Subject: Unmanned survey aircraft, 20 a year

Hello,

We survey radio interference and power lines in remote districts, and we build most of our own field equipment. We now need a twin-boom fixed-wing UAV, petrol-engined and flown from a runway. We would build 20 a year.

It must carry 45 kg of payload. Today's fit is a receiver of 23.5 kg, 280 long, 200 wide and 300 mm high, with a foot 264 mm wide on four M6 screws at 240 x 240 mm. With it goes a 4 kg radio sensor, 300 x 120 x 100 mm, with four M4 holes in its base at 286 x 106 mm. The sensor must look down with no metal structure beneath it. Together they draw up to 260 W at 28 V. On ferry flights both stay at home.

We survey at 30 m/s and want five hours in the air with the full payload. Our strips are graded gravel, 400 m long. Expect gusts and turns of 2.5 g, light rain, and -10 to 45 °C. Take-off mass must stay under 260 kg for our permit.

Rigged, it has to pass a hangar door 7.5 m wide. Taken apart, it travels in a trailer 3.2 m long and 1.7 m wide inside. Two people rig it with hand tools.

We must be able to stop the engine by hand on the ground and by radio in flight. It must also stop by itself if the flight computer fails. The aircraft must still steer after that.

Parts and materials should cost no more than €70,000 an aircraft, without payload. Our workshop machines, welds, cuts and bends metal, works wood and plastics, prints, and wires electronics. Regular suppliers do castings, mouldings, laminates, extrusions, circuit boards, heat treatment and coating.

Please send us a design with your reasons.

Regards,
Head of Field Equipment

The designer's answer:

**What the flight asks for**

I estimate 145 kg empty. With 45 kg of payload and 37 kg of fuel that makes 227 kg, so I design for 230 kg. At 2.5 g each half wing lifts 230 x 9.81 x 2.5 / 2 = 2.8 kN. Structure may reach about 0.6 of yield in that case.

**1. Engine behind, payload ahead**

A tractor engine would put its propeller and exhaust in front of the sensors. I put the engine at the tail of the fuselage, between the booms. The 787 mm propeller clears them by about 250 mm. A bought 24 kW two-stroke twin drives it directly.

**2. A wing for a gravel strip**

A constant chord of 635 mm over 6.63 m gives 4.2 m². With flaps and a lift coefficient of 1.8 the stall comes at √(2 x 2,256 / (1.225 x 4.2 x 1.8)) = 22 m/s. At 2.5 g it rises to 22 x √2.5 = 35 m/s, so the autopilot is set to lower the flaps and speed up to 40 m/s before so tight a turn. At 30 m/s it lowers them for turns too, and holds these to 1.4 g, where the stall comes at 22 x √1.4 = 26 m/s. At a glide ratio of 10 the tight turn takes 5.64 kN / 10 x 40 m/s = 23 kW, and the propeller gives about 24 x 0.65 = 16 kW. Height must give the other 7 kW, so the autopilot descends in the turn at 7 kW / 2.26 kN = 3.1 m/s to keep its speed. One chord means one rib outline and one hinge channel section. Span over the winglets is 6.72 m; more would only load the spar harder.

**3. Struts instead of a heavier spar**

The main spar is 50 x 80 x 2.8 mm tube, of 7075 in the centre section. Each side of the wing weighs about 20 kg, so 2.33 kN of its lift is left to bend the spar. As a pure cantilever it would see 3.6 kN m at the fuselage, or 293 MPa at the bolt's 16 mm seat, which leaves almost nothing of the allowable 300. Struts at y = 670 mm cut the largest moment to 2.5 kN m, or 195 MPa of bending.

- The front strut pulls about 9.3 kN: 2.33 kN net lift a side, times 2.8 for leverage, times 0.86 for the main spar's share, at 38° and slightly splayed.
- In 20 x 1.5 mm tube that is 107 MPa, under the 165 allowed for 6061.
- This treats the wing's joint to the fuselage as a pivot. A proof load must confirm it.

**4. Joints placed by the trailer**

Two half wings would each exceed 3.2 m with a joiner, and would part at the fuselage. I use three pieces that part at y = 1,215 mm, where the moment is 1.55 kN m. A 5 mm-wall joiner carries that at 77 MPa. One M8 screw locks each panel. The booms, fins and tailplane come off as one unit on four studs.

**5. A square tail**

An inverted V would need angled joints and mixed controls. A flat tailplane between two upright fins needs only two bolts a side, through boom and fin. Every boom bolt or stud passes a solid or webbed core, so tightening it doesn't flatten the 2 mm tube.

**6. Skins that suit the price**

Glass or carbon laminate would be lighter and stiffer, but each skin needs hours of lay-up and a cure. The €70,000 limit decides for polycarbonate sheet, formed in minutes: 2.5 mm for the fuselage halves and 1.5 mm on the wing. It is soft, so tubes take the bending. Its price is extra mass, and paint that must keep fuel and oil off it.

It also grows more than metal. Over 40 K the 1,220 mm elevator outgrows its steel hinge wire by about 2.3 mm. One hinge locates each surface, the others float in forks with 5 mm of play, and the wire has 3 mm of end play.

**7. Fuselage frame**

Two 30 x 12 mm keel rails carry floor, payload and main gear. Posts join them to the wing rails under each spar. Plywood frames tie the rails to the shell. A 9 mm plywood firewall has a 0.5 mm stainless face.

The receiver bolts through the floor into the keel rails on its 240 mm square. With the avionics behind it the bay floor is full, so the sensor hangs in a polycarbonate pod on a plywood tray.

**8. Balance with and without payload**

The tank holds about 50 litres and lies close to the centre of gravity, so burning fuel hardly shifts it. Batteries sit in the nose. Steel trim plates of 1.15 kg slide on two studs behind the nose cap. Four suit today's payload, at an estimated 26% of chord. Fourteen give about 30% for a ferry flight.

**9. One servo for twelve jobs**

Servo arm and horn are both 50 mm, so torque passes 1:1. The servo gives 6 N m rated and 12 N m peak. I take one full dynamic pressure spread over the surface.

| Axis | Needed |
|---|---|
| Flap or aileron, 30 m/s | 3.9 N m |
| Elevator, 30 m/s | 5.1 N m |
| Flap or aileron, 45 m/s | 8.8 N m, peak only |
| Elevator, 45 m/s | 11.4 N m, peak only |
| Rudder, 30 m/s | 2.2 N m |
| Nose wheel, standing | 280 N x 0.8 x 20 mm = 4.5 N m, to be tested |
| Brake piston | 120 N at the 50 mm arm |

In the 2.5 g turn at 40 m/s a flap needs 3.9 x (40 / 30)² = 6.9 N m and the elevator 9.1 N m, both above the rated 6. The servo's maker must say how long it holds that. If it is shorter than the turn, these axes need a stronger servo.

Collared eye bolts carry the hinges of wing and elevator; plain ones in threaded inserts carry the rudders. The brake makes about 29 N m a wheel, which slows 230 kg at 2.3 m/s².

**10. Landing gear without dampers**

Sprung legs with oil dampers need seals and service. One bent 7075 bow, 18 mm thick, takes their place. At 2.5 g on two wheels a 16 mm bow would see 2.82 kN x 405 mm / 3,712 mm³ = 308 MPa at the middle bolt, just over the 300 MPa I allow. At 18 mm it is 2.82 kN x 405 mm / 4,698 mm³ = 243 MPa. The sink rate that this allows, and the bow's fatigue life at the bolt hole, have yet to be worked out and then drop-tested. A steerable nose wheel stands 1,126 mm ahead.

**11. Power and stopping**

A 1 kW generator feeds a 28 V bus, backed by two 15 Ah batteries. Ignition, pump and a fuel valve that shuts without power are fed through an outside switch and a relay in series. The flight computer's watchdog must hold the relay in, and the radio can drop it. Servos have separate fuses and stay live for the glide. But their commands come from the flight computer, and would end with it. So a standby controller with its own inertial and pressure sensors sits in front of the autopilot on the avionics tray. When the watchdog lets go, a changeover on the power board gives it all twelve servos. It holds the wings level at a set glide angle, and the pilot turns the aircraft by radio. The batteries last 2 x 15 Ah / (18 A of servos + 10 A of payload + 2 A of avionics) = 1 hour, far longer than the glide.

**Making it**

- Vacuum forming: shells, hatches and fixed skins. Shell sides have 3° of draft, and the sheet is formed past its trim line.
- Laser: plywood frames, sheet brackets, and control surface skins, which are then bent hot.
- Sawn and drilled stock: spars, rails, booms and struts.
- Nylon powder printing: fins, tips, fairings and hinge ribs, whose hollow shapes would each need a mould.
- Rotational moulding: the tank.
- Turning and milling: hubs, axles, pads, saddles.
- Bought: engine, generator, servos, avionics, wheel bearings, tyres, brake calipers and cylinder, connectors and fasteners.

**Assembly and service**

1. Bond strips, keel rails and frames into the lower shell, bond on the aft shelf, and screw on the engine stays.
2. Bond in the tank, strapped to its floor; fit bay floor, posts, wing rails, nose frame, batteries and firewall.
3. Fit nose gear, avionics and payload, then bond on the upper shell.
4. Fit main gear, centre wing, struts, tail and outer panels.
5. Fit engine, propeller, pod and hatches; weigh and trim.

Looms run beside the tank, through the rib holes and inside the booms. Keyed plugs part at each wing and tail joint. The fuel filter and pump are reached through a belly panel, and the tank drains from outside. The tank itself is built in.

**Check against the brief**

- Payload of 45 kg: balance missed by estimate. The extra 17.5 kg on the floor puts the centre of gravity near 22% of chord, ahead of my 25 to 33% range, even without trim plates. It must sit further aft, and has no room or fixings yet. A shelf above the avionics, 150 mm further aft, must carry it, with 1.5 kg of steel on the tail: (17.5 x 150 + 1.5 x 2,300) kg mm / 187 kg = 32 mm, which makes about 27%, to be weighed. The looms rise through that space, and the tray below stands on rubber, so the shelf's legs, the looms' way round it and the fixing of the steel have still to be worked out. Before the payload is lifted out, the steel must come off and the trim plates go back on, or the aircraft tips onto its tail.
- Receiver and sensor fit: met. Only the sensor's own four screws are metal beneath it.
- 260 W: met at the generator's full output. About 420 W are free for it with every servo at full current. The output at cruising revolutions isn't shown, and must be measured before release.
- Ferry flight: balance to be confirmed by weighing.
- Five hours at 30 m/s: to be tested. At a glide ratio of 10 the drag takes 226 N x 30 m/s = 6.8 kW. With a propeller efficiency of 0.65 and 0.5 kg/kWh that is 5.2 kg of fuel an hour, so over six hours.
- 400 m strip: to be tested.
- 2.5 g: missed for turns at 30 m/s, where the wing stalls first. They would take 5.64 kN / (551 Pa x 1.8) = 5.7 m² of wing. Please tell me whether turns at 40 m/s, losing height, will do; until then this stays open. Strength is to be tested by proof load; the 18 mm bow sees 243 of the 300 MPa allowed.
- Rain and temperature: to be tested.
- Under 260 kg: about 227 kg by estimate, to be weighed.
- Door of 7.5 m: met, 6.72 m.
- Trailer: met piece by piece. The tail unit is largest, 2.82 x 1.43 m. Stowing them all together is to be tested.
- Rigging by two people: to be tested.
- Three engine stops: provided, to be tested before each first flight. Steering after: provided, by the standby controller if the flight computer has failed; its takeover and glide are to be tested too.
- €70,000: not costed. Formed skins, stock tube and one servo type serve it, but the whole parts list must be priced before release.

Weak spots: the pod clears the ground by only 98 mm, and by less once the bow bends under load, which matters on gravel. The drop test must show what is left; if the pod can touch, the bow and nose fork must be made taller. The propeller tip reaches 288 m/s at 7,000 rpm, so it will be loud.

I have yet to put the shelf and the tail steel into the model that follows. Both hold up its release.

design.py (build123d, millimetres) builds the pieces and their assembly, and ends with product, the parts list, where each made piece names the folder of its shop programs. Its other words: bodies: what moves as one, the first standing still; joins: how the copies of a body hold; joints: a tree, each at 0 in the pose drawn; loops: pins that close a linkage; rolls: how it runs on the floor; cables: drawn only; order: each copy with the way it comes from, and how far; show: about six seconds of the product at work; along: threaded on before the wire is fixed; carries: the load of its use; yearly: how many are made in a year; spec: the ratings, loads, sizes and flows of such a product; drives: what moves each axis; tools: tool points with their payload; balances: it walks, flies, swims or balances. Part 1 of 6:

FILE: design.py
"""Twin-boom pusher UAV. x runs forward from the main axles, y to the left, z up, level with the booms."""

import functools
import math
from contextlib import contextmanager

from build123d import *
from build123d.topology import SkipClean


X, Y, Z = Vector(1, 0, 0), Vector(0, 1, 0), Vector(0, 0, 1)
SIDES = {"Left": 1, "Right": -1}
STAND = (Align.CENTER, Align.CENTER, Align.MIN)
HANG = (Align.CENTER, Align.CENTER, Align.MAX)
GLUE, SEAM, LEAD_IN = 0.1, 0.18, 0.5  # bond line, the same between two trimmed edges, chamfer of a seat
CLEAR = {3: 3.4, 4: 4.5, 5: 5.5, 6: 6.6, 8: 9, 12: 13.5}  # clearance holes
PITCH = {3: 0.5, 4: 0.7, 5: 0.8, 6: 1, 8: 1.25, 12: 1.75}
PLY, THIN_PLY, THICK_PLY = 6, 4, 12
PLATE, COVER, FRAME = 3, 1.5, 4  # aluminium sheet

#            x, half width, belly, crown, fullness of the deck
FUSELAGE = [(-595, 105, 529, 880, 3.4), (-460, 150, 466, 893, 3.4), (-340, 182, 411, 901, 3.4), (-280, 190, 400, 903, 3.4),
            (100, 190, 400, 908, 3.4), (400, 190, 400, 905, 3.4), (600, 190, 400, 890, 3.3), (800, 190, 400, 852, 3.2),
            (900, 190, 400, 826, 3.1), (1100, 183, 400, 772, 2.9), (1250, 172, 404, 732, 2.8), (1400, 152, 415, 686, 2.6),
            (1550, 121, 432, 632, 2.4), (1660, 90, 450, 588, 2.2)]
TAIL_X, NOSE_X, TIP_X, TIP_Z = FUSELAGE[0][0], FUSELAGE[-1][0], 1780, 508
PARALLEL = (-280, 900)  # the lower half has one section between these
BELLY_Z, PARTING_Z, CHINE_R, DRAFT = 400, 550, 25, 3
SHELL, LID, RUN_OUT = 2.5, 1.8, 45  # walls of the halves and of the hatches; a shell is formed longer than it is trimmed
LID_GAP, NUT_HOLE = 1.1, 6  # a hatch bears on the heads of its rivet nuts
SEAL_W, SEAL_T, COVER_SEALS = 6, 1.6, {"rear": -244, "front": 331}  # foam tape, squeezed by 30% to that gap; x of the wing cover's
SEAM_STRIP, SEAM_STRIP_X = (30, 1), (-540, 1640)  # it stands up from the lower half, and the upper half laps it
LID_SEAT = -(LID + LID_GAP)
HATCH_PLANE = Plane((480, 0, 812), x_dir=Vector(1, 0, 0).rotate(Axis.Y, 12.5), z_dir=Vector(0, 0, 1).rotate(Axis.Y, 12.5))
HATCHES = {"bay": (0, 640), "nose": (675, 1165)}  # along the hatches' lower edge
HATCH_SCREWS = {"bay": (545, 710, 875, 1055), "nose": (1190, 1345, 1470, 1595)}
OPENINGS = {"bay": ((525, 136), (1078, 136)), "nose": ((1210, 120), (1560, 74)), "aft": ((-545, 52), (-300, 105))}  # x and half width at both ends
WING_COVER, WING_COVER_Z = (-250, 340), 735
AFT_HATCH, AFT_HATCH_Z = (-588, -266), 830  # over the stays, the regulator and the brake cylinder
COVER_SCREWS = {"wing": [(-226, 770), (-226, 838), (-226, 880), (322, 770), (322, 880)], "aft": [(x, AFT_HATCH_Z + 13) for x in (-570, -400, -282)]}  # x, z
FLANK_SCREW = (-310, 665)  # x, z on both sides
SWITCH_AT, GROUND_POWER_AT, BLISTER_AT = (520, 470), (-75, 452), (-140, 515)  # x, z on the right side
BATTERY_SWITCH_AT, BATTERY_SWITCH_BUSH, BATTERY_SWITCH = (860, 490), 22, (50, 44, 38)  # on the left side
CHIN_PROBE_X, CHIN_BLADE_X, OUTLET_X, OUTLET_D = 1585, 1480, -410, 80
BELLY_PANEL_X, BELLY_PANEL_D, BELLY_PANEL_PCD, HAND_HOLE = -440, 200, 180, 160  # under the filter, the pump and the altimeter
STUB_X, GPS_X = 77, -140
POD_LEAD_X, BRAKE_HOSE_X, BRAKE_HOSE_Y = 492, -205, 80  # holes in the belly
WEEP_HOLES, WEEP_D = [(x, y) for x in (452, 1076) for y in (-143, 0, 143)] + [(1540, 0)], 6  # at the low end of each bay

FIREWALL, FIRE_FACE, FIRE_FACE_Z = 9, 0.5, 546  # the steel face ends over a painted lip
BULKHEADS = {"aft": (-262, PLY), "tank": (460, PLY), "gear": (1084, THICK_PLY), "nose": (1516, THICK_PLY)}  # rear face, thickness
KEEL_X, KEEL_Y, KEEL_W, KEEL_H = (-275, 1080), 120, 30, 12
KEEL_Z = BELLY_Z + SHELL + GLUE
FLOOR_Z = KEEL_Z + KEEL_H + THIN_PLY  # its top
FLOOR_L, FLOOR_W, TANK_FLOOR_X, BAY_FLOOR_X = 610, 316, 145, 775
RAIL_X, RAIL_Y, RAIL_W, RAIL_H = (-275, 480), KEEL_Y, 25, 20  # posts join it to the keel under each spar
SIDE_FRAME_X, SIDE_FRAME_Y = (122, -164), 108  # rear faces, inner edge
RAIL_PACKER_X = (SIDE_FRAME_X[1] + THICK_PLY, SIDE_FRAME_X[0])  # it takes the wing's fore-and-aft load from a rail into the shell
STAY_Y, STAY_Z = 50, 70  # engine stays and isolators, about the crank
TUBE_D, TUBE_WALL, PLUG_L = 20, 1.5, 40  # one tube and one end plug for stays, struts and tail spars
SHELF_Z, SHELF_TABS, TAB = 560, (-55, 55), 40
NOSE_TRAY_Z = 445
LOOM_Y, LOOM_Z, LOOM_SLOT = 169, 560, (16, 90)  # looms pass beside the tank
STEERING_WAY = (-130, 600)  # y, z of the servo lead's hole
TANK_H, TANK_R, TANK_WALL, NECK_X, NECK_D, NECK_TOP, TANK_OUTLET_Z = 300, 15, 4, 380, 64, 908, 455
TANK_CORNER, TANK_NOTCH, TANK_NOTCH_X = 20, 56, (-140, 118)  # seen from above; the notches take the posts and side frames
TANK_RIB_X, TANK_RIB = (-150, 130), (30, 14, 4)  # grooves that keep its walls flat: half widths at rim and floor, depth
TANK_BUSH, VALVE_SPIGOT, NECK_GAP = (20, 2), 14, 3  # hole and flange of the valve's bush; between the neck and the deck
DRAIN_AT, DRAIN_D = (410, 40), 16  # under the tank's front end, which is lowest on the ground
TANK_STRAP_Y, BATTERY_STRAP_X = 70, 1409
BATTERY, BATTERY_Y = (180, 76, 130), 39
TRAY, TRAY_X, DAMPER_X, DAMPER = (290, 290), 625, (500, 750), 15
PAYLOAD, PAYLOAD_X = (280, 200, 300), (810, 1050)
BOARD, BOARD_AT, BOARD_HOLES, BOARD_T, STANDOFF = (220, 110), (0, -78), (105, 100), 2.4, 8  # holes: the pitch of a grid of 3 by 2
# Trim plates behind the nose cap set the balance for each load, to 25 to 33% of the chord. The studs take 14, for an empty bay and pod.
# The four drawn put it at 26% with the payload drawn, and keep the nose wheel down when that is lifted out
TRIM_PLATE, TRIM_COUNT, TRIM_STUDS = (150, 104, 10), 4, [(y, 522) for y in (-40, 40)]
INLET_X, INLET_D, INLET_FLOOR, NOSE_WAYS = 1690, 20, 4, [(y, 515) for y in (-96, 96)]  # the wells of the cap's nuts let the cooling air in; it leaves by the belly's window
# bought units: size, place on the avionics tray (about its middle) or on the aft shelf
TRAY_UNITS = {"Autopilot": ((142, 62, 46), (0, 95)), "Radio": ((84, 56, 28), (-80, 18)), "Transponder": ((84, 56, 26), (50, 18)),
              "Standby controller": ((44, 84, 30), (121, 55))}  # its lead passes between transponder and autopilot
SHELF_UNITS = {"Regulator": ((90, 70, 36), (-350, -105)), "Ignition module": ((90, 60, 30), (-350, 110))}
HUNG_UNITS = {"Fuel filter": ((60, 30, 30), (-370, -55)), "Fuel pump": ((60, 30, 34), (-475, -55)), "Laser altimeter": ((56, 36, 36), (OUTLET_X, 22))}
SOCKETS = {"Autopilot": (-20, 0, 20), "Radio": (-14, 14), "Transponder": (-14, 14), "Standby controller": (0,), "Regulator": (-16, 16), "Ignition module": (-22.5, -7.5, 7.5, 22.5),
           "Laser altimeter": (0,), "Pod sensor": (0,), "Bay payload": (-60, 20, 60)}  # across the rear end
SOCKET_Z, HIGH_SOCKETS, SOCKET_OUT, HOSE_Z, HOSE_TAIL = 14, {"Bay payload": 90, "Pod sensor": 50}, 8, 17, 12
HOSE_TAIL_D, HOSE_CLIP, HOSE_CLIP_BACK = 7, (10, 6), 2  # every tail for the hose of bore 6; a clip's diameter and width, and its place behind the tip

# Wing: the upper side of NACA 4415 over a flat underside
WING_LE, CHORD, WING_Z, WING_NOSE_Z, WING_TE_Z, NOSE_RUN = 300, 635, 750, 781, 752, 130
SKIN, SKIN_END = 1.5, -200
JOINT_Y, PANEL_L = 1215, 2030
MAIN_SPAR, REAR_SPAR = (110, 50, 80, 2.8), (-140, 30, 40, 1.8)
SPAR_Z, PANEL_SPAR_L, PANEL_STUB_L = 757, 2000, 230
JOINER_PLAY, MAIN_JOINER, REAR_JOINER, LOCK_Y = 0.4, (600, 5), (240, 3), 1120  # length, wall
WEB_X, WEB, FLANGE_END = -175, 3, -193  # the channel that carries the hinges
CENTRE_RIBS = (190, 380, 620, 900, JOINT_Y - THIN_PLY)  # inboard faces
PANEL_RIBS = (JOINT_Y, 1430, 1700, 1930, 2130, 2370, 2600, 2850, 3205)
DUCT, DUCT_D, ROOT_SOCKET = (45, 797), 36, (-40, 40)  # cable way through the ribs; x, y of the sockets under the wing cover
SOCKET_D, SOCKET_L, SOCKET_BACK, MATE_D, MATE_L, MATE_GRIP = 24, 24, 12, 30, 30, 12  # a loom's socket and its plug
NOSE_STRIP_T = 1.3  # both skins lap it at the leading edge
PACKER, PACKER_X, PACKER_T = (20, 170), 107, {"Upper": 5, "Lower": 5.3}  # they bond the skins to the main spar between the ribs
CENTRE_PACKERS, PANEL_PACKERS = (0, 287, 502, 797, 1005), (1325, 1567, 1817, 2032, 2252, 2487, 2727, 3030)
SPAR_BLOCK_L, SPAR_PAD_D, LOCK_BLOCK = 40, 50, (33, 16)  # solid blocks in the spars take every bolt
SPIGOT_D, SPIGOT_L, SPIGOT_SEAT, STUD_HOLE = 16, 6.5, 5, 8.4  # a pad's spigots take the shear into spar and block, 7.3 kN at a strut
STUD_L, STUD_TOP, STUD_TAP = 200, 784, 28  # the booms' studs
BOLT_CAP = (26, 9)  # on the wing, over each boom's rear stud
ACCESS_X, ACCESS_Y, ACCESS_D, ACCESS_PCD, ACCESS_SCREWS, ACCESS_BORE = 35, (2240, 3010), 190, 172, 8, 150
LIGHT_AT, PITOT_Y, PITOT_L = (142, 3146), 3285, 245
TIP_SEAM_X, TIP_SPIGOT = 30, 20  # the tip is in two parts for the printer
WINGLET_FOOT, WINGLET_CANT, WINGLET_H = (3316, 850), 7, 278
WINGLET_ROOT, WINGLET_TOP = (5, -345, 30), (-155, -373, 18)  # leading edge, trailing edge, thickness
TONGUE, TONGUE_PLAY = (-140, 160, 14, 35), 0.4  # x, length, width, depth; what comes off it for the printer's scatter

# Control surfaces: nose radius, chord behind the hinge, wedge angle
WING_FOIL, TAIL_FOIL = (20, 119, 18), (14, 123, 12)
SURFACE_SKIN, WIRE_D, HINGE_RIB, EYE_W, WING_EYE_L, ELEVATOR_EYE_L, TAIL_EYE_L = 1, 4, 30, 6, 48, 38, 35
FORK_PLAY, FORK_FLOAT = 0.6, 5  # the hinge nearest a surface's middle locates it; the others let it grow and shrink with the weather
EYE_COLLAR, EYE_HOLE = 12, 5.1  # an eye bolt's collar is clamped on the channel's web, and takes the bending off its thread
WIRE_HEAD, WIRE_TAIL, SPLIT_PIN, SPLIT_PIN_AT = (7, 1.5), 3.8, 1, 1.5  # a hinge wire has a head, and a washer and split pin at its tail
WIRE_PLAY = 3  # under a wire's head, for a warm surface to grow into
WING_HINGE, TAIL_HINGE_X = (-215, 770), -2350
WING_SURFACE_L, ELEVATOR_L, RUDDER_L, RUDDER_Z = 1005, 1220, 520, 798
# middle along the span, plane of the pushrod, droop as drawn, range
WING_SURFACES = {"inner flap": (707.5, 510, 15, (-15, 15)), "outer flap": (1722.5, 1848, 15, (-15, 15)), "aileron": (2737.5, 2752, 0, (-20, 20))}
ELEVATOR_LINK_Y, RUDDER_LINK_Z = 560, 675
HORN_ROOT = (-43, -5)

# Servos and linkages
ARM, BALL_W, LINK_L, LINK_THREAD = 50, 10, 27, 11
LONG_ROD, SHORT_ROD, STUB_ROD = 170, 135, 95  # between the balls
SERVO_X, SERVO_W, SERVO_Z = (-16, 50), 28, (-79, -17)
SERVO_HOLES = [(x, z) for x in (-8, 42) for z in (-25, -71)]
HATCH_AT, HATCH_SIZE, HATCH_WINDOW = (17, -34), (110, 134), (80, 108)  # about the servo's shaft: along the case, along the shaft
HATCH_HOLES = [(x, y) for x in (-46, 46) for y in (-58, 58)]

# Booms, pylons and struts
BOOM_Y, BOOM_Z, BOOM_D, BOOM_WALL, BOOM_X = 670, 630, 60, 2, (-2329, 320)
PYLON_X = (MAIN_SPAR[0] + REAR_SPAR[0]) / 2
STUD_SPAN = MAIN_SPAR[0] - REAR_SPAR[0]
LUG_T, LUG_R, LUG_HALF, STRUT_SLOPE, UPPER_EAR, LOWER_EAR, STRUT_FOOT = 8, 8, 28, 38, 36, 48, 20  # a strut pulls 9.3 kN
EAR_R, EAR_ROOT, PIN_HOLE = 13, 70, 8.2
PYLON_L, PYLON_W, PYLON_H, PYLON_WALL, PYLON_NOSE, PYLON_SCREWS = 350, 50, 75, 2, 32, (125, -55)
PYLON_Z, PYLON_SCREW_Z = WING_Z - LUG_T - PYLON_H, 16
LEAD_HOLE, NUT_WELL = 14, (22, 14)  # the well takes the nut that holds the lug
# A boom's nut clamps metal only: saddle washer, boom with its core, saddle, and pylon with its sleeve. The rear stud pulls 3.5 kN at most
PYLON_SLEEVE, CLAMP_CORE, BOOM_SADDLE, SADDLE_WASHER = (18, 30, 16), (24, 17), (44, 17), (26, 4)  # stem, cup and its height; length, lead holes; length, height; across, crown
BOOM_CORE = (30, 2.5, 18)  # length, ring, web: it keeps a tailplane's bolt from crushing the boom
CLEVIS_W, CLEVIS_SLOT, CLEVIS_THROAT, CLEVIS_L, CLEVIS_TIP = 16, 8.3, 16, 32, 10  # DIN 71752 G 8 x 16, from its pin

# Tail
STAB_LE, STAB_FLAT, STAB_END, STAB_T, STAB_HALF, STAB_SKIN = -2060, (-2128, -2262), -2334, 42, 630, SKIN
STAB_BOLTS, STAB_RIBS, STAB_WEB_X = (-2125, -2262), (100, 360, STAB_HALF - THIN_PLY), -2320
STAB_CHANNEL, STAB_HEEL = (13, 2, 1.2), STAB_END - 15  # depth, web, flanges; the section runs on to the heel, past the skins
TAIL_LEAD_X = -2170
FIN_REAR, FIN_TE, FIN_SPAR_X, FIN_SPLIT_Z, FIN_WALL = -2331, -2473, -2290, 756, 1.6  # the fin is in two parts for the printer
FIN_LE = {RUDDER_Z - RUDDER_L / 2: -2198, 620: -2060, 654: -2045, FIN_SPLIT_Z: -2085, RUDDER_Z + RUDDER_L / 2: -2203}  # by height
INSERT = (6, 8)  # M5, for the rudder's hinge eyes
FIN_SPAR_Z, SLEEVE_D, SLEEVE_X, PAD_Y = (668, 1010), 66, -2022, 23

# Landing gear
TRACK, MAIN_TYRE, NOSE_TYRE, NOSE_WHEEL = 1050, (220, 65), (200, 58), (1126, 147)
AXLE_Z = MAIN_TYRE[0] / 2
BOW_T, BOW_W, BOW_FOOT_Z = 18, (96, 56), 84
BOW_Z = BELLY_Z - LUG_T - BOW_T / 2
BOW_PATH = [(198, 0), (235, 60), (54, 0), (170, 30)]  # from the middle: a straight, or radius and angle
GEAR_BOLTS, SADDLE, SADDLE_GAP = (-60, 0, 60), (150, 30, 28), 1  # the middle bolt locates the bow, and is tightened first; the gap lets the saddle squeeze it
RIM_D, RIM_W, RIM_FLANGE, RIM_WEB, RIM_WALL, WHEEL_PCD, VALVE_Z = 101.6, 48, 122, 4, 3, 72, 13  # 4 inch rim
HUB_D, HUB_L, HUB_FLANGE, AXLE_D, BEARING = 52, 52, (86, 5), 20, (42, 12)  # 6004
DISC_D, DISC_T, DISC_GAP, CALIPER_HOLES = 124, 3, 35, [(62, -14), (62, 14)]
FORK_IN, FORK_W, FORK_T, FORK_R, FORK_TOP = 84, 30, 8, 28, 300
STRUT_D, COLLAR_Z, BLOCK_Z, BLOCK_T, BLOCK_W, BLOCK_SCREW_Y = 25, 413.5, (432, 520), 22, 64, 23
BUSH_LIP, THRUST, THRUST_WASHER = 1.5, (42, 11), 3.3
TILLER_Z = BLOCK_Z[1] + BLOCK_T + BUSH_LIP + 0.3
BRAKE_SERVO, BRAKE_STROKE, BRAKE_BORE = (-540, -20), 12, 10  # x, y on the aft shelf; 120 N brake each wheel with 30 N m

# Engine and propeller
CRANK_Z, ISOLATOR, MOUNT_T = 750, 45, 6  # isolators and plate
ISOLATOR_D, ISOLATOR_NECK, ISOLATOR_TUBE, REBOUND = 40, 20, 13, (30, 9)  # a bolt through each, with a washer wider than the plate's hole, keeps the engine captive
NOSE_PILOT, PICKUP_X, PICKUP_Z = (30, 16), -66, 68  # the crankcase's pilot centres the generator's stator; the timing pickup's seat
MOUNT_X = TAIL_X - FIREWALL - FIRE_FACE - ISOLATOR  # the plate's front face
ENGINE_X = MOUNT_X - MOUNT_T
ENGINE_BOLTS = [(y, z) for y in (-55, 55) for z in (-28, 28)]
CYLINDER_X, CYLINDER_Y, PORT_Z, SCOOP_X, SCOOP_Z = -85, 135, -46, -142, 20  # about the engine's mounting face
CARB, CARB_FLANGE, THROTTLE_SERVO_Z, THROTTLE_Y = (-107, 130), 40, 150, -45
FLANGE_X, PROP_D, PROP_HUB, PROP_PCD, PILOT_D, PROP_ANGLE = -195, 787, (96, 45), 70, 25, 10
# radius, width seen along the crank, thickness, blade angle for a pitch of 457
BLADE = [(80, 84, 35, 5), (120, 66, 25, 22), (170, 66, 16, 23), (230, 66, 11.5, 17.5), (290, 60, 8.5, 14), (345, 49, 6, 12), (PROP_D / 2, 32, 4, 10.5)]
CRUSH_D, CRUSH_T, CONE_H, CONE_TOP, CONE_T, CONE_R, CONE_HOLE, CUP_H = 150, 6, 90, 70, 1.5, 4, 10, 35
POST_D, POST_PILOT, POST_PCD, CRUSH_HUB, CUP_FLOOR = 40, 14, 27, 12, 10  # three screws take the starter's torque through a post
EXHAUST_D, EXHAUST_WALL, EXHAUST_R, EXHAUST_BEND, EXHAUST_RUN, FLANGE_T = 30, 1.5, 60, 45, (45, 45), 4

# Pod
POD_D, POD_WALL, POD_X, POD_NOSE, POD_TAIL, POD_END_D = 194, 2, (375, 875), 130, 340, 46
BRACE_X, BRACE, POD_PYLON_X, POD_PYLON = (555, 850), (340, 30, 24), (330, 885), (50, 50, 3)
SPINE_X, SPINE, POD_FRAMES, POD_TRAY_DROP, SENSOR = (510, 858), (20, 12), (440, 815), 52, (300, 120, 100)
POD_SLEEVE_D, POD_NIP = 12, 0.4  # the pylon's screws tighten on sleeves, which are this much short, so that the barrel is only nipped
POD_SPIGOT, POD_VENT, POD_SCREWS = 16, 30, (45, 135, 225, 315)  # both cones unscrew; air enters at the nose and leaves by the black ring
POD_LAND, POD_RELIEF = 12, 1.2  # cones and frames meet the barrel on four lands only, and it springs over them whatever its bore


# Plugs of the power board, in two rows from the rear
PLUG_ROWS = {-41: {"regulator": -92, "aft servos": -66, "ground power": -40, "ground pilot": -23, "right wing": 4, "pod": 30, "payload": 48, "left battery": 70, "right battery": 92},
             41: {"radio": -93, "autopilot": -64, "transponder": -36, "stop switch": -24, "ignition": -11, "pump": 10, "fuel valve": 21, "left wing": 48, "standby": 64, "steering": 80}}
PLUGS = {name: (x, y) for y, row in PLUG_ROWS.items() for name, x in row.items()}

# ---------------------------------------------------------------- outlines

def sin(degrees):
    return math.sin(math.radians(degrees))


def cos(degrees):
    return math.cos(math.radians(degrees))


def tan(degrees):
    return math.tan(math.radians(degrees))


def steps(a, b, count):
    return [a + (b - a) * k / count for k in range(count + 1)]


def both(values):
    return sorted({way * v for v in values for way in (1, -1)})


def ring(count, diameter, start=0):
    return [(diameter / 2 * cos(start + 360 * k / count), diameter / 2 * sin(start + 360 * k / count)) for k in range(count)]


def solve(rising, low, high):
    """Where a rising function passes zero."""
    for _ in range(50):
        middle = (low + high) / 2
        low, high = (middle, high) if rising(middle) < 0 else (low, middle)
    return low


def station(x):
    """Half width, belly, crown and fullness at x, on curves through the rows that never overshoot them."""
    k = min(max(sum(row[0] <= x for row in FUSELAGE) - 1, 0), len(FUSELAGE) - 2)
    a, b = FUSELAGE[k], FUSELAGE[k + 1]
    h, t = b[0] - a[0], (x - a[0]) / (b[0] - a[0])

    def slope(i, c):
        p, q = ((FUSELAGE[j + 1][c] - FUSELAGE[j][c]) / (FUSELAGE[j + 1][0] - FUSELAGE[j][0]) for j in (max(i - 1, 0), min(i, len(FUSELAGE) - 2)))
        return 2 * p * q / (p + q) if p * q > 0 else 0

    return [(1 + 2 * t) * (1 - t) ** 2 * a[c] + t * (1 - t) ** 2 * h * slope(k, c) + t * t * (3 - 2 * t) * b[c] + t * t * (t - 1) * h * slope(k + 1, c) for c in range(1, 5)]


def deck_point(x, turn):
    """On the upper half; turn runs from 0 at the left rim over the crown to 180."""
    half, _, crown, n = station(x)
    r = (abs(cos(turn)) ** n + abs(sin(turn)) ** n) ** (-1 / n)
    rise = (crown - PARTING_Z) * r * sin(turn)
    return Vector(x, (half - rise * tan(DRAFT)) * r * cos(turn), PARTING_Z + rise)


def deck_normal(x, turn):
    return (deck_point(x, turn + 0.05) - deck_point(x, turn - 0.05)).cross(deck_point(x + 0.5, turn) - deck_point(x - 0.5, turn)).normalized()


def deck_inside(x, turn, inset):
    """The point of the section at x that lies inset under the surface."""
    n = deck_normal(x, turn)
    return deck_point(x, turn) - Vector(0, n.Y, n.Z) * (inset / (1 - n.X ** 2))


def deck_turn(x, z):
    return solve(lambda turn: deck_point(x, turn).Z - z, 0, 90)


def deck_spot(x, turn, inset=0):
    """The tangent plane, its z pointing out."""
    return Plane(deck_point(x, turn) - deck_normal(x, turn) * inset, z_dir=deck_normal(x, turn))


def tub_corners(x, inset):
    """Left rim, and start, middle and end of the chine's arc."""
    (half, belly, *_), ahead, behind = station(x), station(x + 0.5), station(x - 0.5)
    side, floor = (inset * math.hypot(1, round(ahead[c] - behind[c], 2)) for c in (0, 1))
    r = min(CHINE_R, 0.7 * (PARTING_Z - belly)) - (side + floor) / 2
    z = belly + floor + r
    y = half - side - (PARTING_Z - z) * tan(DRAFT) - r / cos(DRAFT)
    return [Vector(x, half - side, PARTING_Z), *(Vector(x, y + r * cos(a), z - r * sin(a)) for a in (DRAFT, 45 + DRAFT / 2, 90))]


def flipped(p):
    return Vector(p.X, -p.Y, p.Z)


def deck_edges(x, inset):
    rim = tub_corners(x, inset)[0]
    points = [rim, *(deck_inside(x, turn, inset) for turn in steps(0, 180, 24)[1:-1]), flipped(rim)]
    return [Edge.make_spline(points, parameters=list(range(25)))]


def tub_edges(x, inset):
    left = tub_corners(x, inset)
    right = [flipped(p) for p in left]
    return [Edge.make_line(*left[:2]), Edge.make_three_point_arc(*left[1:]), Edge.make_line(left[3], right[3]),
            Edge.make_three_point_arc(*right[:0:-1]), Edge.make_line(right[1], right[0])]


def wall_section(edges, x, outer, inner):
    """A half's wall between two insets."""
    a, b = tub_corners(x, outer)[0], tub_corners(x, inner)[0]
    return Wire([*edges(x, outer), Edge.make_line(flipped(a), flipped(b)), *edges(x, inner), Edge.make_line(b, a)])


def lengthwise(section, x0, x1, step=60):
    return Solid.make_loft([section(x) for x in steps(x0, x1, max(round((x1 - x0) / step), 8))])


def tub(section, past=0):
    """The lower half's three stretches: tail, parallel body and nose."""
    return [lengthwise(section, TAIL_X - past, PARALLEL[0], 25), Solid.extrude(Face(section(PARALLEL[0])), X * (PARALLEL[1] - PARALLEL[0])),
            lengthwise(section, PARALLEL[1], NOSE_X + past, 40)]


def hull_section(x, inset):
    """The whole section, laid flat: y across and z up the sketch."""
    return Plane.YZ.offset(x).to_local_coords(Face(Wire(deck_edges(x, inset) + tub_edges(x, inset))))


def side_spot(x, z, side=-1):
    """On a side of the parallel body, the right one unless told."""
    return Plane((x, side * (station(x)[0] - (PARTING_Z - z) * tan(DRAFT)), z), x_dir=X, z_dir=(0, side * cos(DRAFT), -sin(DRAFT)))


def belly_spot(x, y=0, inset=0):
    slope = station(x + 0.5)[1] - station(x - 0.5)[1]
    return Plane((x, y, station(x)[1]), x_dir=(1, 0, slope), z_dir=(slope, 0, -1)).offset(-inset)


def naca(s):
    """Half the thickness at s of the chord, for a thickness of 1."""
    return 5 * (0.2969 * s ** 0.5 - 0.126 * s - 0.3516 * s ** 2 + 0.2843 * s ** 3 - 0.1015 * s ** 4)


def wing_top(t):
    s = t * t
    camber = 0.04 * (1 - ((s - 0.4) / (0.4 if s < 0.4 else 0.6)) ** 2)
    return Vector(WING_LE - s * CHORD, WING_NOSE_Z + (WING_TE_Z - WING_NOSE_Z) * s + CHORD * (camber + 0.15 * naca(s)))


def wing_chin(t):
    return Vector(WING_LE - NOSE_RUN * (1 - cos(90 * t)), WING_NOSE_Z - (WING_NOSE_Z - WING_Z) * sin(90 * t))


def beside(curve, t, distance):
    """The point that lies this far to the left of a flat curve."""
    if t == 0:
        return curve(0) - X * abs(distance)
    way = (curve(t + 1e-4) - curve(t - 1e-4)).normalized()
    return curve(t) + Vector(-way.Y, way.X) * distance


def wing_height(x, inset=0):
    return beside(wing_top, solve(lambda t: x - beside(wing_top, t, inset).X, 0.01, 1), inset).Y


def arcs(points):
    """A row of arcs, each through three of the points."""
    return [Edge.make_three_point_arc(*points[k:k + 3]) for k in range(0, len(points) - 2, 2)]


def wing_lines(inset):
    """Points of the upper and of the lower side, from the nose aft."""
    return [beside(wing_top, t, inset) for t in steps(0, 0.92, 56)], [beside(wing_chin, t, -inset) for t in steps(0, 1, 20)]


def wing_section(inset=0):
    """The aerofoil ahead of the hinges, x along and z up the sketch."""
    top, chin = wing_lines(inset)
    return Face(Wire([*arcs(top), *Wire.make_polygon([top[-1], (top[-1].X, chin[-1].Y), chin[-1]], close=False).edges(), *arcs(chin[::-1])]))


def tip_section(inset=0, squash=1, setback=0):
    """The whole aerofoil; squash and setback round off the tip."""
    te = WING_LE - CHORD

    def moved(p):
        line = WING_TE_Z + (WING_NOSE_Z - WING_TE_Z) * (p.X - te) / CHORD
        return Vector(te + (p.X - te) * (1 - setback), line + (p.Y - line) * squash)

    top = [beside(wing_top, t, inset) for t in steps(0, 0.96 if inset else 1, 24)]
    chin = [beside(wing_chin, t, -inset) for t in steps(0, 1, 12)]
    heel = moved(Vector(top[-1].X, chin[-1].Y))
    top, chin = [moved(p) for p in top], [moved(p) for p in chin]
    return Face(Wire([Edge.make_spline(top, parameters=list(range(25))), Edge.make_line(top[-1], heel), Edge.make_line(heel, chin[-1]),
                      Edge.make_spline(chin[::-1], parameters=list(range(13)))]))


def stab_nose(t):
    return Vector(STAB_LE - (STAB_LE - STAB_FLAT[0]) * (1 - cos(90 * t)), STAB_T / 2 * sin(90 * t))


def stab_lines(inset, end=STAB_HEEL):
    """Points of the tailplane's round nose, and of its taper to the elevator; flat flanks lie between them."""
    return [beside(stab_nose, t, inset) for t in steps(0, 1, 16)], [Vector(STAB_FLAT[1] - s, STAB_T / 2 - inset - s * s / 1000) for s in steps(0, STAB_FLAT[1] - end, 10)]


def stab_section(inset, end=STAB_HEEL):
    nose, taper = stab_lines(inset, end)
    with BuildSketch() as section:
        with BuildLine():
            add(arcs(nose) + arcs(taper))
            Line(nose[-1], taper[0])
            mirror(about=Plane.XZ)
            Line(taper[-1], flipped(taper[-1]))
        make_face()
    return section.sketch


def nose_line(family, inset):
    """Points round the leading edge of the wing or the tailplane, from above to below."""
    if family == "Wing":
        top, chin = wing_lines(inset)
        return top[8::-1] + chin[1:7]
    nose = stab_lines(inset)[0]
    return nose[6::-1] + [flipped(p) for p in nose[1:7]]


def nose_notch(family):
    """What a rib leaves free for the nose strip."""
    line = nose_line(family, SKIN + NOSE_STRIP_T + 2 * GLUE)
    high, low = line[0] + Y * 10, line[-1] - Y * 10
    return Face(Wire([*arcs(line), *Wire.make_polygon([line[-1], low, low + X * 30, high + X * 30, high, line[0]], close=False).edges()]))


def nose_strip(family, length):
    outer, inner = (nose_line(family, SKIN + GLUE + t) for t in (0, NOSE_STRIP_T))
    with BuildPart() as strip:
        with BuildSketch(spanwise(length - 1)):
            add(Face(Wire([*arcs(outer), Edge.make_line(outer[-1], inner[-1]), *arcs(inner[::-1]), Edge.make_line(inner[0], outer[0])])))
            with Locations((max(outer[0].X, outer[-1].X), inner[-1].Y)):
                Rectangle(50, inner[0].Y - inner[-1].Y, align=Align.MIN, mode=Mode.INTERSECT)
        extrude(amount=length - 2)
    return strip.part


def foil(le, te, thickness, end=None):
    """A symmetric aerofoil, cut off square at end."""
    last = (le - (te if end is None else end)) / (le - te)
    side = [Vector(le - (le - te) * last * t * t, thickness * naca(last * t * t) + 0.6 * last * t * t) for t in steps(0, 1, 10)]
    points = [*(flipped(p) for p in side[:0:-1]), *side]
    return Face(Wire([Edge.make_spline(points, parameters=list(range(21))), Edge.make_line(points[-1], points[0])]))


def fin_section(z, inset=0):
    """The fin at a height; at its rear face it is as thick as the rudder."""
    heights = sorted(FIN_LE)
    low, high = next(pair for pair in zip(heights, heights[1:]) if z <= pair[1] or pair[1] == heights[-1])
    le = FIN_LE[low] + (FIN_LE[high] - FIN_LE[low]) * (z - low) / (high - low)
    thickness = TAIL_FOIL[0] / naca((le - FIN_REAR) / (le - FIN_TE))
    return Pos(0, 0, z) * foil(le - 2.5 * inset, FIN_TE + 6 * inset, thickness - 2 * inset, FIN_REAR + 1.5 * inset)


def spanwise(y=0):
    """The plane of a wing section at y; it extrudes toward -y."""
    return Plane.XZ.offset(-y)


def surface_section(section, inset=0):
    """A control surface about its hinge: flat side at -y, round nose, and a wedge to the rear."""
    radius, chord, wedge = section
    r = radius - inset
    chord = min(chord, (r - 1.5) / tan(wedge / 2)) if inset > SURFACE_SKIN else chord
    top = Vector(-r * sin(wedge), r * cos(wedge))
    with BuildSketch() as outline:
        with BuildLine():
            ThreePointArc((0, -r), (r - 1.5, 0), top)  # clear of the skin's bend
            Polyline(top, top - Vector(cos(wedge), sin(wedge)) * chord, (-chord, -r), (0, -r))
        make_face()
    return outline.sketch


def bend_zone(x0, x1, y, angle, thickness=LUG_T, radius=LUG_R):
    """The bend of a sheet that lies on z = 0, turning up from y on, and the plane of the flange's underside."""
    hinge = Axis((0, y, thickness + radius), X)
    zone = Solid.revolve(Face(Wire.make_polygon([(x0, y, 0), (x1, y, 0), (x1, y, thickness), (x0, y, thickness)])), angle, hinge)
    reach = thickness + radius
    return zone, Plane((0, y + reach * sin(angle), reach * (1 - cos(angle))), x_dir=X, z_dir=(0, -sin(angle), cos(angle)))


def turned(profile):
    """A closed outline of radius and height, ready to revolve about z."""
    return Face(Wire.make_polygon([(r, 0, z) for r, z in profile]))


def drilled(holes):
    """Cutters for holes given as place, direction, diameter and depth. A "seat" ends in the drill's point."""
    cutters = []
    for at, way, d, depth, *how in holes:
        mouth = Plane(Vector(at), z_dir=way)
        cutters.append(Solid.make_cylinder(d / 2, depth + 4, mouth.offset(-4)))
        if "seat" in how:
            cutters.append(Solid.make_cone(d / 2, 0, 0.3 * d, mouth.offset(depth)))
    return cutters


def through(plane, d, depth=8):
    """A hole square to a wall, from its outer face."""
    return plane.origin, -plane.z_dir, d, depth


# ---------------------------------------------------------------- fuselage

def hatch_spots(name, inset=0):
    if name == "belly":
        return [belly_spot(BELLY_PANEL_X + x, y, inset) for x, y in ring(4, BELLY_PANEL_PCD, 45)]
    if name == "flank":
        rows = [FLANK_SCREW]
    elif name in COVER_SCREWS:
        rows = COVER_SCREWS[name]
    else:
        rows = [(x, HATCH_PLANE.origin.Z + (x - HATCH_PLANE.origin.X) * HATCH_PLANE.x_dir.Z / HATCH_PLANE.x_dir.X + 15) for x in HATCH_SCREWS[name]]
    return [deck_spot(x, turn, inset) for x, z in rows for turn in (deck_turn(x, z), 180 - deck_turn(x, z))]


def opening(name):
    (x0, rear), (x1, front) = OPENINGS[name]
    with BuildSketch() as outline:
        Polygon((x0, -rear), (x1, -front), (x1, front), (x0, rear), align=None)
        fillet(outline.vertices(), 30)
    return outline.sketch


def lower_shell_holes():
    holes = [((x, y, BELLY_Z), Z, CLEAR[8], 8) for x in GEAR_BOLTS for y in both([KEEL_Y])]
    holes += [((x, y, BELLY_Z), Z, CLEAR[6], 8) for x in BRACE_X for y in both([KEEL_Y])]
    holes += [((NOSE_WHEEL[0], 0, BELLY_Z), Z, 44, 10), ((POD_LEAD_X, 0, BELLY_Z), Z, SOCKET_D + 0.5, 8), ((*DRAIN_AT, BELLY_Z), Z, DRAIN_D + 4, 8)]
    holes += [through(belly_spot(x, y), WEEP_D) for x, y in WEEP_HOLES]
    holes += [((BRAKE_HOSE_X, y, BELLY_Z), Z, 8, 8) for y in both([BRAKE_HOSE_Y])]
    holes += [through(side_spot(*SWITCH_AT), 6.2), through(side_spot(*GROUND_POWER_AT), 12), through(side_spot(*BATTERY_SWITCH_AT, 1), BATTERY_SWITCH_BUSH + 0.5)]
    holes += [through(spot, NUT_HOLE) for spot in hatch_spots("belly")]
    return holes + [through(belly_spot(x), 10) for x in (CHIN_PROBE_X, CHIN_BLADE_X)]


def hull_trim(way):
    """What is kept of the upper or lower half: it ends a bond line short of firewall, nose cap and parting."""
    return Solid.make_box(NOSE_X - TAIL_X - 2 * GLUE, 500, 400, Plane((TAIL_X + GLUE, -250 * way, PARTING_Z + way * SEAM / 2), x_dir=X, z_dir=Z * way))


def make_lower_shell():
    with BuildPart() as shell:
        add(tub(lambda x: wall_section(tub_edges, x, 0, SHELL)))
        add(hull_trim(-1), mode=Mode.INTERSECT)
        with Locations((BELLY_PANEL_X, 0)):
            Cylinder(HAND_HOLE / 2, PARTING_Z, align=STAND, mode=Mode.SUBTRACT)
        add(drilled(lower_shell_holes()), mode=Mode.SUBTRACT)
    return shell.part


def upper_shell_holes():
    screws = [through(spot, NUT_HOLE) for name in (*COVER_SCREWS, *HATCHES, "flank") for spot in hatch_spots(name)]
    return screws + [((NECK_X, 0, NECK_TOP), -Z, NECK_D + 2 * NECK_GAP, 15)]


SADDLE_X, SADDLE_Z = (SKIN_END - 2, WING_LE + 2), WING_Z - 0.5  # the cut-out in which the wing lies


def make_upper_shell():
    with BuildPart() as shell:
        add(lengthwise(lambda x: wall_section(deck_edges, x, 0, SHELL), TAIL_X - RUN_OUT, NOSE_X + RUN_OUT))
        add(hull_trim(1), mode=Mode.INTERSECT)
        with BuildSketch(Plane.XY.offset(SADDLE_Z)):
            with Locations((sum(SADDLE_X) / 2, 0)):
                Rectangle(SADDLE_X[1] - SADDLE_X[0], 500)
        extrude(amount=200, mode=Mode.SUBTRACT)
        with BuildSketch(Plane.XY.offset(PARTING_Z + 20)):
            add([opening(name) for name in OPENINGS])
        extrude(amount=400, mode=Mode.SUBTRACT)
        add(drilled(upper_shell_holes()), mode=Mode.SUBTRACT)
    return shell.part


def seam_line(x, inset):
    """The left seam strip's lower edge, middle and upper edge."""
    half, rim = SEAM_STRIP[0] / 2, tub_corners(x, inset)[0]
    return [rim - Vector(0, half * tan(DRAFT), half), rim, deck_inside(x, deck_turn(x, PARTING_Z + half), inset)]


def seam_strip(side):
    def section(x):
        outer, inner = (seam_line(x, SHELL + 1.5 * GLUE + t) for t in (0, SEAM_STRIP[1]))
        return Wire.make_polygon([Vector(p.X, side * p.Y, p.Z) for p in outer + inner[::-1]])

    with BuildPart() as strip:
        add(lengthwise(section, *SEAM_STRIP_X, 30))
    return strip.part


def make_left_seam_strip():
    return seam_strip(1)


def make_right_seam_strip():
    return seam_strip(-1)


def seam_relief(x):
    """What a frame leaves free to pass the seam strips."""
    edge = seam_line(x, SHELL + SEAM_STRIP[1] + 4 * GLUE)[-1].Y
    with BuildSketch() as relief:
        with Locations([(y, PARTING_Z + SEAM_STRIP[0] / 2 + 0.5) for y in both([edge + 10])]):
            Rectangle(20, 150, align=(Align.CENTER, Align.MAX))
    return relief.sketch


def deck_seal(outline, above):
    """Foam tape on the deck, within an outline seen from above."""
    box = outline.bounding_box()
    with BuildPart() as seal:
        add(lengthwise(lambda x: wall_section(deck_edges, x, -SEAL_T, 0), box.min.X - 10, box.max.X + 10, 30))
        extrude(Plane.XY.offset(above) * outline, amount=400, dir=Z, mode=Mode.INTERSECT)
    return seal.part


def hatch_seal(name):
    with BuildSketch() as band:
        offset(opening(name), 1 + SEAL_W)
        offset(opening(name), 1, mode=Mode.SUBTRACT)
    return deck_seal(band.sketch, PARTING_Z + 20)


def cover_seal(name):
    with BuildSketch() as band:
        with Locations((COVER_SEALS[name], 0)):
            Rectangle(SEAL_W, 500)
    return deck_seal(band.sketch, WING_COVER_Z + 1)


def hatch_reach(name):
    """The stretch of deck from which a hatch is cut."""
    rear, front = (HATCH_PLANE.from_local_coords((s, 0, 0)).X for s in HATCHES[name])
    return rear - RUN_OUT, front + 25 + RUN_OUT


def hatch_holes(name):
    return [through(Plane(HATCH_PLANE.location.inverse() * spot.location), CLEAR[4]) for spot in hatch_spots(name, LID_SEAT)]


def hatch(name):
    """A hatch, lying on its lower edge."""
    rear, front = HATCHES[name]
    with BuildPart() as lid:
        add(HATCH_PLANE.to_local_coords(lengthwise(lambda x: wall_section(deck_edges, x, LID_SEAT, -LID_GAP), *hatch_reach(name))))
        with Locations(((rear + front) / 2, 0)):
            Box(front - rear, 500, 300, align=STAND, mode=Mode.INTERSECT)
        add(drilled(hatch_holes(name)), mode=Mode.SUBTRACT)
    return lid.part


def make_bay_hatch():
    return hatch("bay")


def make_nose_hatch():
    return hatch("nose")


AFT_HATCH_REACH = (AFT_HATCH[0] - RUN_OUT, AFT_HATCH[1] + RUN_OUT, 20)  # from, to, step of the loft


def aft_hatch_holes():
    return [through(spot, CLEAR[4]) for spot in hatch_spots("aft", LID_SEAT)]


def make_aft_hatch():
    with BuildPart() as lid:
        add(lengthwise(lambda x: wall_section(deck_edges, x, LID_SEAT, -LID_GAP), *AFT_HATCH_REACH))
        with Locations((sum(AFT_HATCH) / 2, 0, AFT_HATCH_Z)):
            Box(AFT_HATCH[1] - AFT_HATCH[0], 500, 200, align=STAND, mode=Mode.INTERSECT)
        add(drilled(aft_hatch_holes()), mode=Mode.SUBTRACT)
    return lid.part


def make_belly_panel():
    """It follows the belly; the altimeter looks through its window."""
    places = steps(BELLY_PANEL_X - BELLY_PANEL_D / 2 - 10, BELLY_PANEL_X + BELLY_PANEL_D / 2 + 10, 11)
    with BuildPart() as panel:
        with BuildSketch(Plane.XZ):
            with BuildLine():
                inner, outer = (Spline(*[Plane.XZ.to_local_coords(belly_spot(x, 0, inset).origin) for x in places]) for inset in (-LID_GAP, LID_SEAT))
                for end in (0, 1):
                    Line(inner @ end, outer @ end)
            make_face()
        extrude(amount=BELLY_PANEL_D, both=True)
        with BuildSketch():
            with Locations((BELLY_PANEL_X, 0)):
                Circle(BELLY_PANEL_D / 2)
            with Locations((OUTLET_X, 0)):
                Circle(OUTLET_D / 2, mode=Mode.SUBTRACT)
        extrude(amount=PARTING_Z, mode=Mode.INTERSECT)
        add(drilled([through(spot, CLEAR[4]) for spot in hatch_spots("belly", LID_SEAT)]), mode=Mode.SUBTRACT)
    return panel.part


def wing_relief():
    """Seen from above: what the wing takes from the cover's left side."""
    def edge(x):
        z = (wing_height(x) if x < WING_LE - 5 else WING_NOSE_Z + 12) + 3
        return x, deck_inside(x, deck_turn(x, z), -LID_GAP).Y

    rear, front = SADDLE_X[0] - 8, SADDLE_X[1] + 4
    points = [edge(x) for x in steps(rear, front - 40, 8)] + [(front, edge(WING_LE - 9)[1])]
    with BuildSketch() as relief:
        with BuildLine():
            Spline(*points)
            Polyline(points[-1], (front, 215), (rear, 215), points[0])
        make_face()
        fillet(relief.vertices(), 11)
    return relief.sketch


def wing_cover_holes():
    return [through(spot, CLEAR[4]) for spot in hatch_spots("wing", LID_SEAT)] + [through(deck_spot(x, 90, LID_SEAT), 10) for x in (STUB_X, GPS_X)]


def make_wing_cover():
    with BuildPart() as cover:
        add(lengthwise(lambda x: wall_section(deck_edges, x, LID_SEAT, -LID_GAP), *WING_COVER))
        split(bisect_by=Plane.XY.offset(WING_COVER_Z))
        with BuildSketch(Plane.XY.offset(WING_COVER_Z - 1)):
            add(wing_relief())
            mirror(about=Plane.XZ)
        extrude(amount=200, mode=Mode.SUBTRACT)
        add(drilled(wing_cover_holes()), mode=Mode.SUBTRACT)
    return cover.part


def make_nose_cap():
    def dome(inset, past):
        face = hull_section(NOSE_X, inset)
        length = TIP_X - NOSE_X - inset
        return [Plane.YZ.offset(NOSE_X + length * f - past * (f == 0)) * scale(face, size, about=(0, TIP_Z, 0), mode=Mode.PRIVATE)
                for f, size in ((0, 1), (0.25, 0.89), (0.5, 0.75), (0.72, 0.59), (0.88, 0.41), (0.97, 0.22), (1, 0.06))]

    with BuildPart() as cap:
        loft(dome(0, 0))
        extrude(Plane.YZ.offset(NOSE_X) * hull_section(NOSE_X, SHELL + 0.3), amount=12, dir=-X)  # spigot
        loft(dome(SHELL + 2.5, 0), mode=Mode.SUBTRACT)
        extrude(Plane.YZ.offset(NOSE_X) * hull_section(NOSE_X, SHELL + 2.5), amount=13, dir=-X, mode=Mode.SUBTRACT)
        floors = [Plane((INLET_X, y, z), x_dir=Y, z_dir=X) for y, z in TRIM_STUDS]
        with BuildPart():
            loft(dome(2, 0))
            add(Compound([Solid.make_cylinder(INLET_D / 2 + 2, 100, floor.offset(-INLET_FLOOR)) for floor in floors]), mode=Mode.INTERSECT)
        with Locations(floors):
            Cylinder(INLET_D / 2, 100, align=STAND, mode=Mode.SUBTRACT)
            Cylinder(CLEAR[8] / 2, 10, mode=Mode.SUBTRACT)
            with Locations((0, 0, 20)):
                Cylinder(7, INLET_D + 6, rotation=(90, 0, 0), mode=Mode.SUBTRACT)
    return cap.part


def blister(length, width, height):
    """Half a teardrop on z = 0, blunt toward +x."""
    with BuildPart() as drop:
        with BuildSketch():
            with BuildLine():
                Spline((0.35 * length, 0), (0.25 * length, 0.38 * width), (0, width / 2), (-0.4 * length, 0.3 * width), (-0.65 * length, 0), tangents=((0, 1), (-0.5, -1)))
                Line((-0.65 * length, 0), (0.35 * length, 0))
            make_face()
        revolve(axis=Axis.X)
        split(bisect_by=Plane.XY.offset(width / 2 - height))
    return drop.part.solid().translate((0, 0, height - width / 2))


def make_side_blister():
    with BuildPart() as fairing:
        add(blister(150, 48, 23))
    return fairing.part


def make_servo_blister():
    with BuildPart() as fairing:
        add(blister(52, 38, 18))
    return fairing.part


def bulkhead(name):
    """A bulkhead's outline, where the hull is smallest over its thickness."""
    x, thickness = BULKHEADS[name]
    x += thickness * (x > 0)
    with BuildSketch() as outline:
        add(hull_section(x, SHELL + (0.05 if name == "nose" else 1.5 * GLUE)))
        add(seam_relief(x), mode=Mode.SUBTRACT)
    return outline.sketch


def frame_cuts():
    """Ways for the keel rails, the wing rails and the looms."""
    with BuildSketch() as cuts:
        with Locations([(y, KEEL_Z + KEEL_H / 2 - 2) for y in both([KEEL_Y])]):
            Rectangle(KEEL_W + 2 * GLUE, KEEL_H + 4 + 2 * GLUE)
        with Locations([(y, WING_Z - RAIL_H / 2) for y in both([RAIL_Y])]):
            Rectangle(RAIL_W + 2 * GLUE, RAIL_H + 2 * GLUE)
        with Locations([(y, LOOM_Z) for y in both([LOOM_Y])]):
            SlotOverall(LOOM_SLOT[1], LOOM_SLOT[0], rotation=90)
    return cuts.sketch


def tab_slots(z, thickness=PLY):
    """A shelf's tabs lie on the slots' lower edges; in a thick plate the slots are higher, for the beam."""
    with BuildSketch() as slots:
        with Locations([(y, z - GLUE) for y in SHELF_TABS]):
            Rectangle(TAB + 2 * GLUE, max(PLY + 2 * GLUE, 0.75 * thickness), align=(Align.CENTER, Align.MIN))
    return slots.sketch


STAYS = [(y, CRANK_Z + z) for y in both([STAY_Y]) for z in both([STAY_Z])]
FIREWALL_WAY_D = 20
# Fuel and signals pass high up, the spark plugs' leads low down.
FIREWALL_WAYS = {"fuel": (66, 765), "signals": (0, CRANK_Z + STAY_Z - 4), "generator": (0, 645), "left spark": (50, 615), "right spark": (10, 606)}


def make_aft_bulkhead():
    with BuildPart() as plate:
        with BuildSketch():
            add(bulkhead("aft"))
            add([frame_cuts(), tab_slots(SHELF_Z)], mode=Mode.SUBTRACT)
            with Locations(STAYS):
                Circle(CLEAR[8] / 2, mode=Mode.SUBTRACT)
            with Locations((0, 475)):
                RectangleRounded(200, 110, 30, mode=Mode.SUBTRACT)
            with Locations((0, CRANK_Z)):
                RectangleRounded(170, 80, 30, mode=Mode.SUBTRACT)
        extrude(amount=PLY)
    return plate.part


def make_tank_bulkhead():
    with BuildPart() as plate:
        with BuildSketch():
            add(bulkhead("tank"))
            add(frame_cuts(), mode=Mode.SUBTRACT)
            with Locations((0, 560)):
                RectangleRounded(230, 200, 40, mode=Mode.SUBTRACT)
            with Locations((0, 757)):
                RectangleRounded(200, 110, 20, mode=Mode.SUBTRACT)
        extrude(amount=PLY)
    return plate.part


def make_side_frame():
    """The left one; it ties the keel and the wing rail to the shells."""
    with BuildPart() as plate:
        with BuildSketch():
            add(hull_section(min(SIDE_FRAME_X), SHELL + 1.5 * GLUE))
            with Locations((SIDE_FRAME_Y, SADDLE_Z)):
                Rectangle(100, 400, align=(Align.MIN, Align.MAX), mode=Mode.INTERSECT)
            add([frame_cuts(), seam_relief(min(SIDE_FRAME_X))], mode=Mode.SUBTRACT)
        extrude(amount=THICK_PLY)
    return plate.part


STEERING_SHAFT = Vector(sum(BULKHEADS["gear"]) + SERVO_W / 2, 0, TILLER_Z + PLATE + BALL_W / 2)
STEERING_SHAFT -= Y * math.sqrt(SHORT_ROD ** 2 - (NOSE_WHEEL[0] - STEERING_SHAFT.X) ** 2)
BLOCK_SCREWS = [(y, z + BLOCK_T / 2) for y in both([BLOCK_SCREW_Y]) for z in BLOCK_Z]
STEERING_SCREWS = [(STEERING_SHAFT.Y + y, STEERING_SHAFT.Z + z) for y, z in SERVO_HOLES]
GEAR_BULKHEAD_HOLES = [((y, z, THICK_PLY), -Z, CLEAR[d], THICK_PLY + 1) for d, places in ((6, BLOCK_SCREWS), (4, STEERING_SCREWS)) for y, z in places]

def make_gear_bulkhead():
    with BuildPart() as plate:
        with BuildSketch():
            add(bulkhead("gear"))
            add(tab_slots(NOSE_TRAY_Z, THICK_PLY), mode=Mode.SUBTRACT)
            with Locations((0, 660)):
                RectangleRounded(200, 120, 45, mode=Mode.SUBTRACT)
            with Locations((125, 510)):
                RectangleRounded(60, 90, 25, mode=Mode.SUBTRACT)
            with Locations(STEERING_WAY):
                Circle(8, mode=Mode.SUBTRACT)
        extrude(amount=THICK_PLY)
        add(drilled(GEAR_BULKHEAD_HOLES), mode=Mode.SUBTRACT)
    return plate.part


def make_nose_bulkhead():
    with BuildPart() as plate:
        with BuildSketch():
            add(bulkhead("nose"))
            add(tab_slots(NOSE_TRAY_Z, THICK_PLY), mode=Mode.SUBTRACT)
            with Locations(TRIM_STUDS):
                Circle(CLEAR[8] / 2, mode=Mode.SUBTRACT)
            with Locations(NOSE_WAYS):
                SlotOverall(60, 22, rotation=90, mode=Mode.SUBTRACT)
        extrude(amount=THICK_PLY)
    return plate.part


def make_trim_plate():
    width, height, thickness = TRIM_PLATE
    with BuildPart() as plate:
        with BuildSketch():
            RectangleRounded(width, height, 30)
            with Locations([(y, 0) for y, _ in TRIM_STUDS]):
                Circle(CLEAR[8] / 2 + 0.5, mode=Mode.SUBTRACT)
        extrude(amount=thickness)
    return plate.part


def firewall_outline():
    with BuildSketch() as outline:
        add(hull_section(TAIL_X, 0))
        with Locations(STAYS):
            Circle(CLEAR[8] / 2, mode=Mode.SUBTRACT)
        with Locations(*FIREWALL_WAYS.values()):
            Circle(FIREWALL_WAY_D / 2, mode=Mode.SUBTRACT)
    return outline.sketch


def make_firewall():
    with BuildPart() as plate:
        with BuildSketch():
            add(firewall_outline())
            add(tab_slots(SHELF_Z, FIREWALL), mode=Mode.SUBTRACT)
        extrude(amount=FIREWALL)
    return plate.part


def make_firewall_face():
    with BuildPart() as face:
        extrude(firewall_outline(), amount=FIRE_FACE)
        split(bisect_by=spanwise(FIRE_FACE_Z), keep=Keep.BOTTOM)
    return face.part


def unit_holes(size, at=(0, 0)):
    """The four tapped holes in the base of a bought unit."""
    return [(at[0] + x, at[1] + y) for x in both([size[0] / 2 - 7]) for y in both([size[1] / 2 - 7])]


def shelf_outline(x0, x1, rear_tab, front_tab, margin):
    """A shelf between two frames, tabbed into both."""
    side = [(x, station(x)[0] - margin) for x in steps(x0, x1, 3)]
    with BuildSketch() as outline:
        Polygon(*[(x, -y) for x, y in side], *side[::-1], align=None)
        with Locations([((x0 + x1 + front_tab - rear_tab) / 2, y) for y in SHELF_TABS]):
            Rectangle(x1 - x0 + rear_tab + front_tab, TAB)
    return outline.sketch


MASTER_X = BRAKE_SERVO[0] + STUB_ROD  # the piston's eye
MASTER_HOLES = [(MASTER_X + x, BRAKE_SERVO[1] + BALL_W / 2 + PLATE / 2) for x in (50, 100)]
BRAKE_SERVO_HOLES = [(BRAKE_SERVO[0] + x, BRAKE_SERVO[1] - z) for x, z in SERVO_HOLES]
SHELF_WAYS = [(-292, 0), (-556, -52)]  # brake lines, fuel hose


def make_aft_shelf():
    with BuildPart() as shelf:
        with BuildSketch():
            add(shelf_outline(TAIL_X, BULKHEADS["aft"][0], FIREWALL, PLY, 14))
            units = [*SHELF_UNITS.values(), *HUNG_UNITS.values()]
            with Locations([p for size, at in units for p in unit_holes(size, at)] + MASTER_HOLES + BRAKE_SERVO_HOLES):
                Circle(CLEAR[4] / 2, mode=Mode.SUBTRACT)
            with Locations(SHELF_WAYS):
                Circle(16, mode=Mode.SUBTRACT)
        extrude(amount=PLY)
    return shelf.part
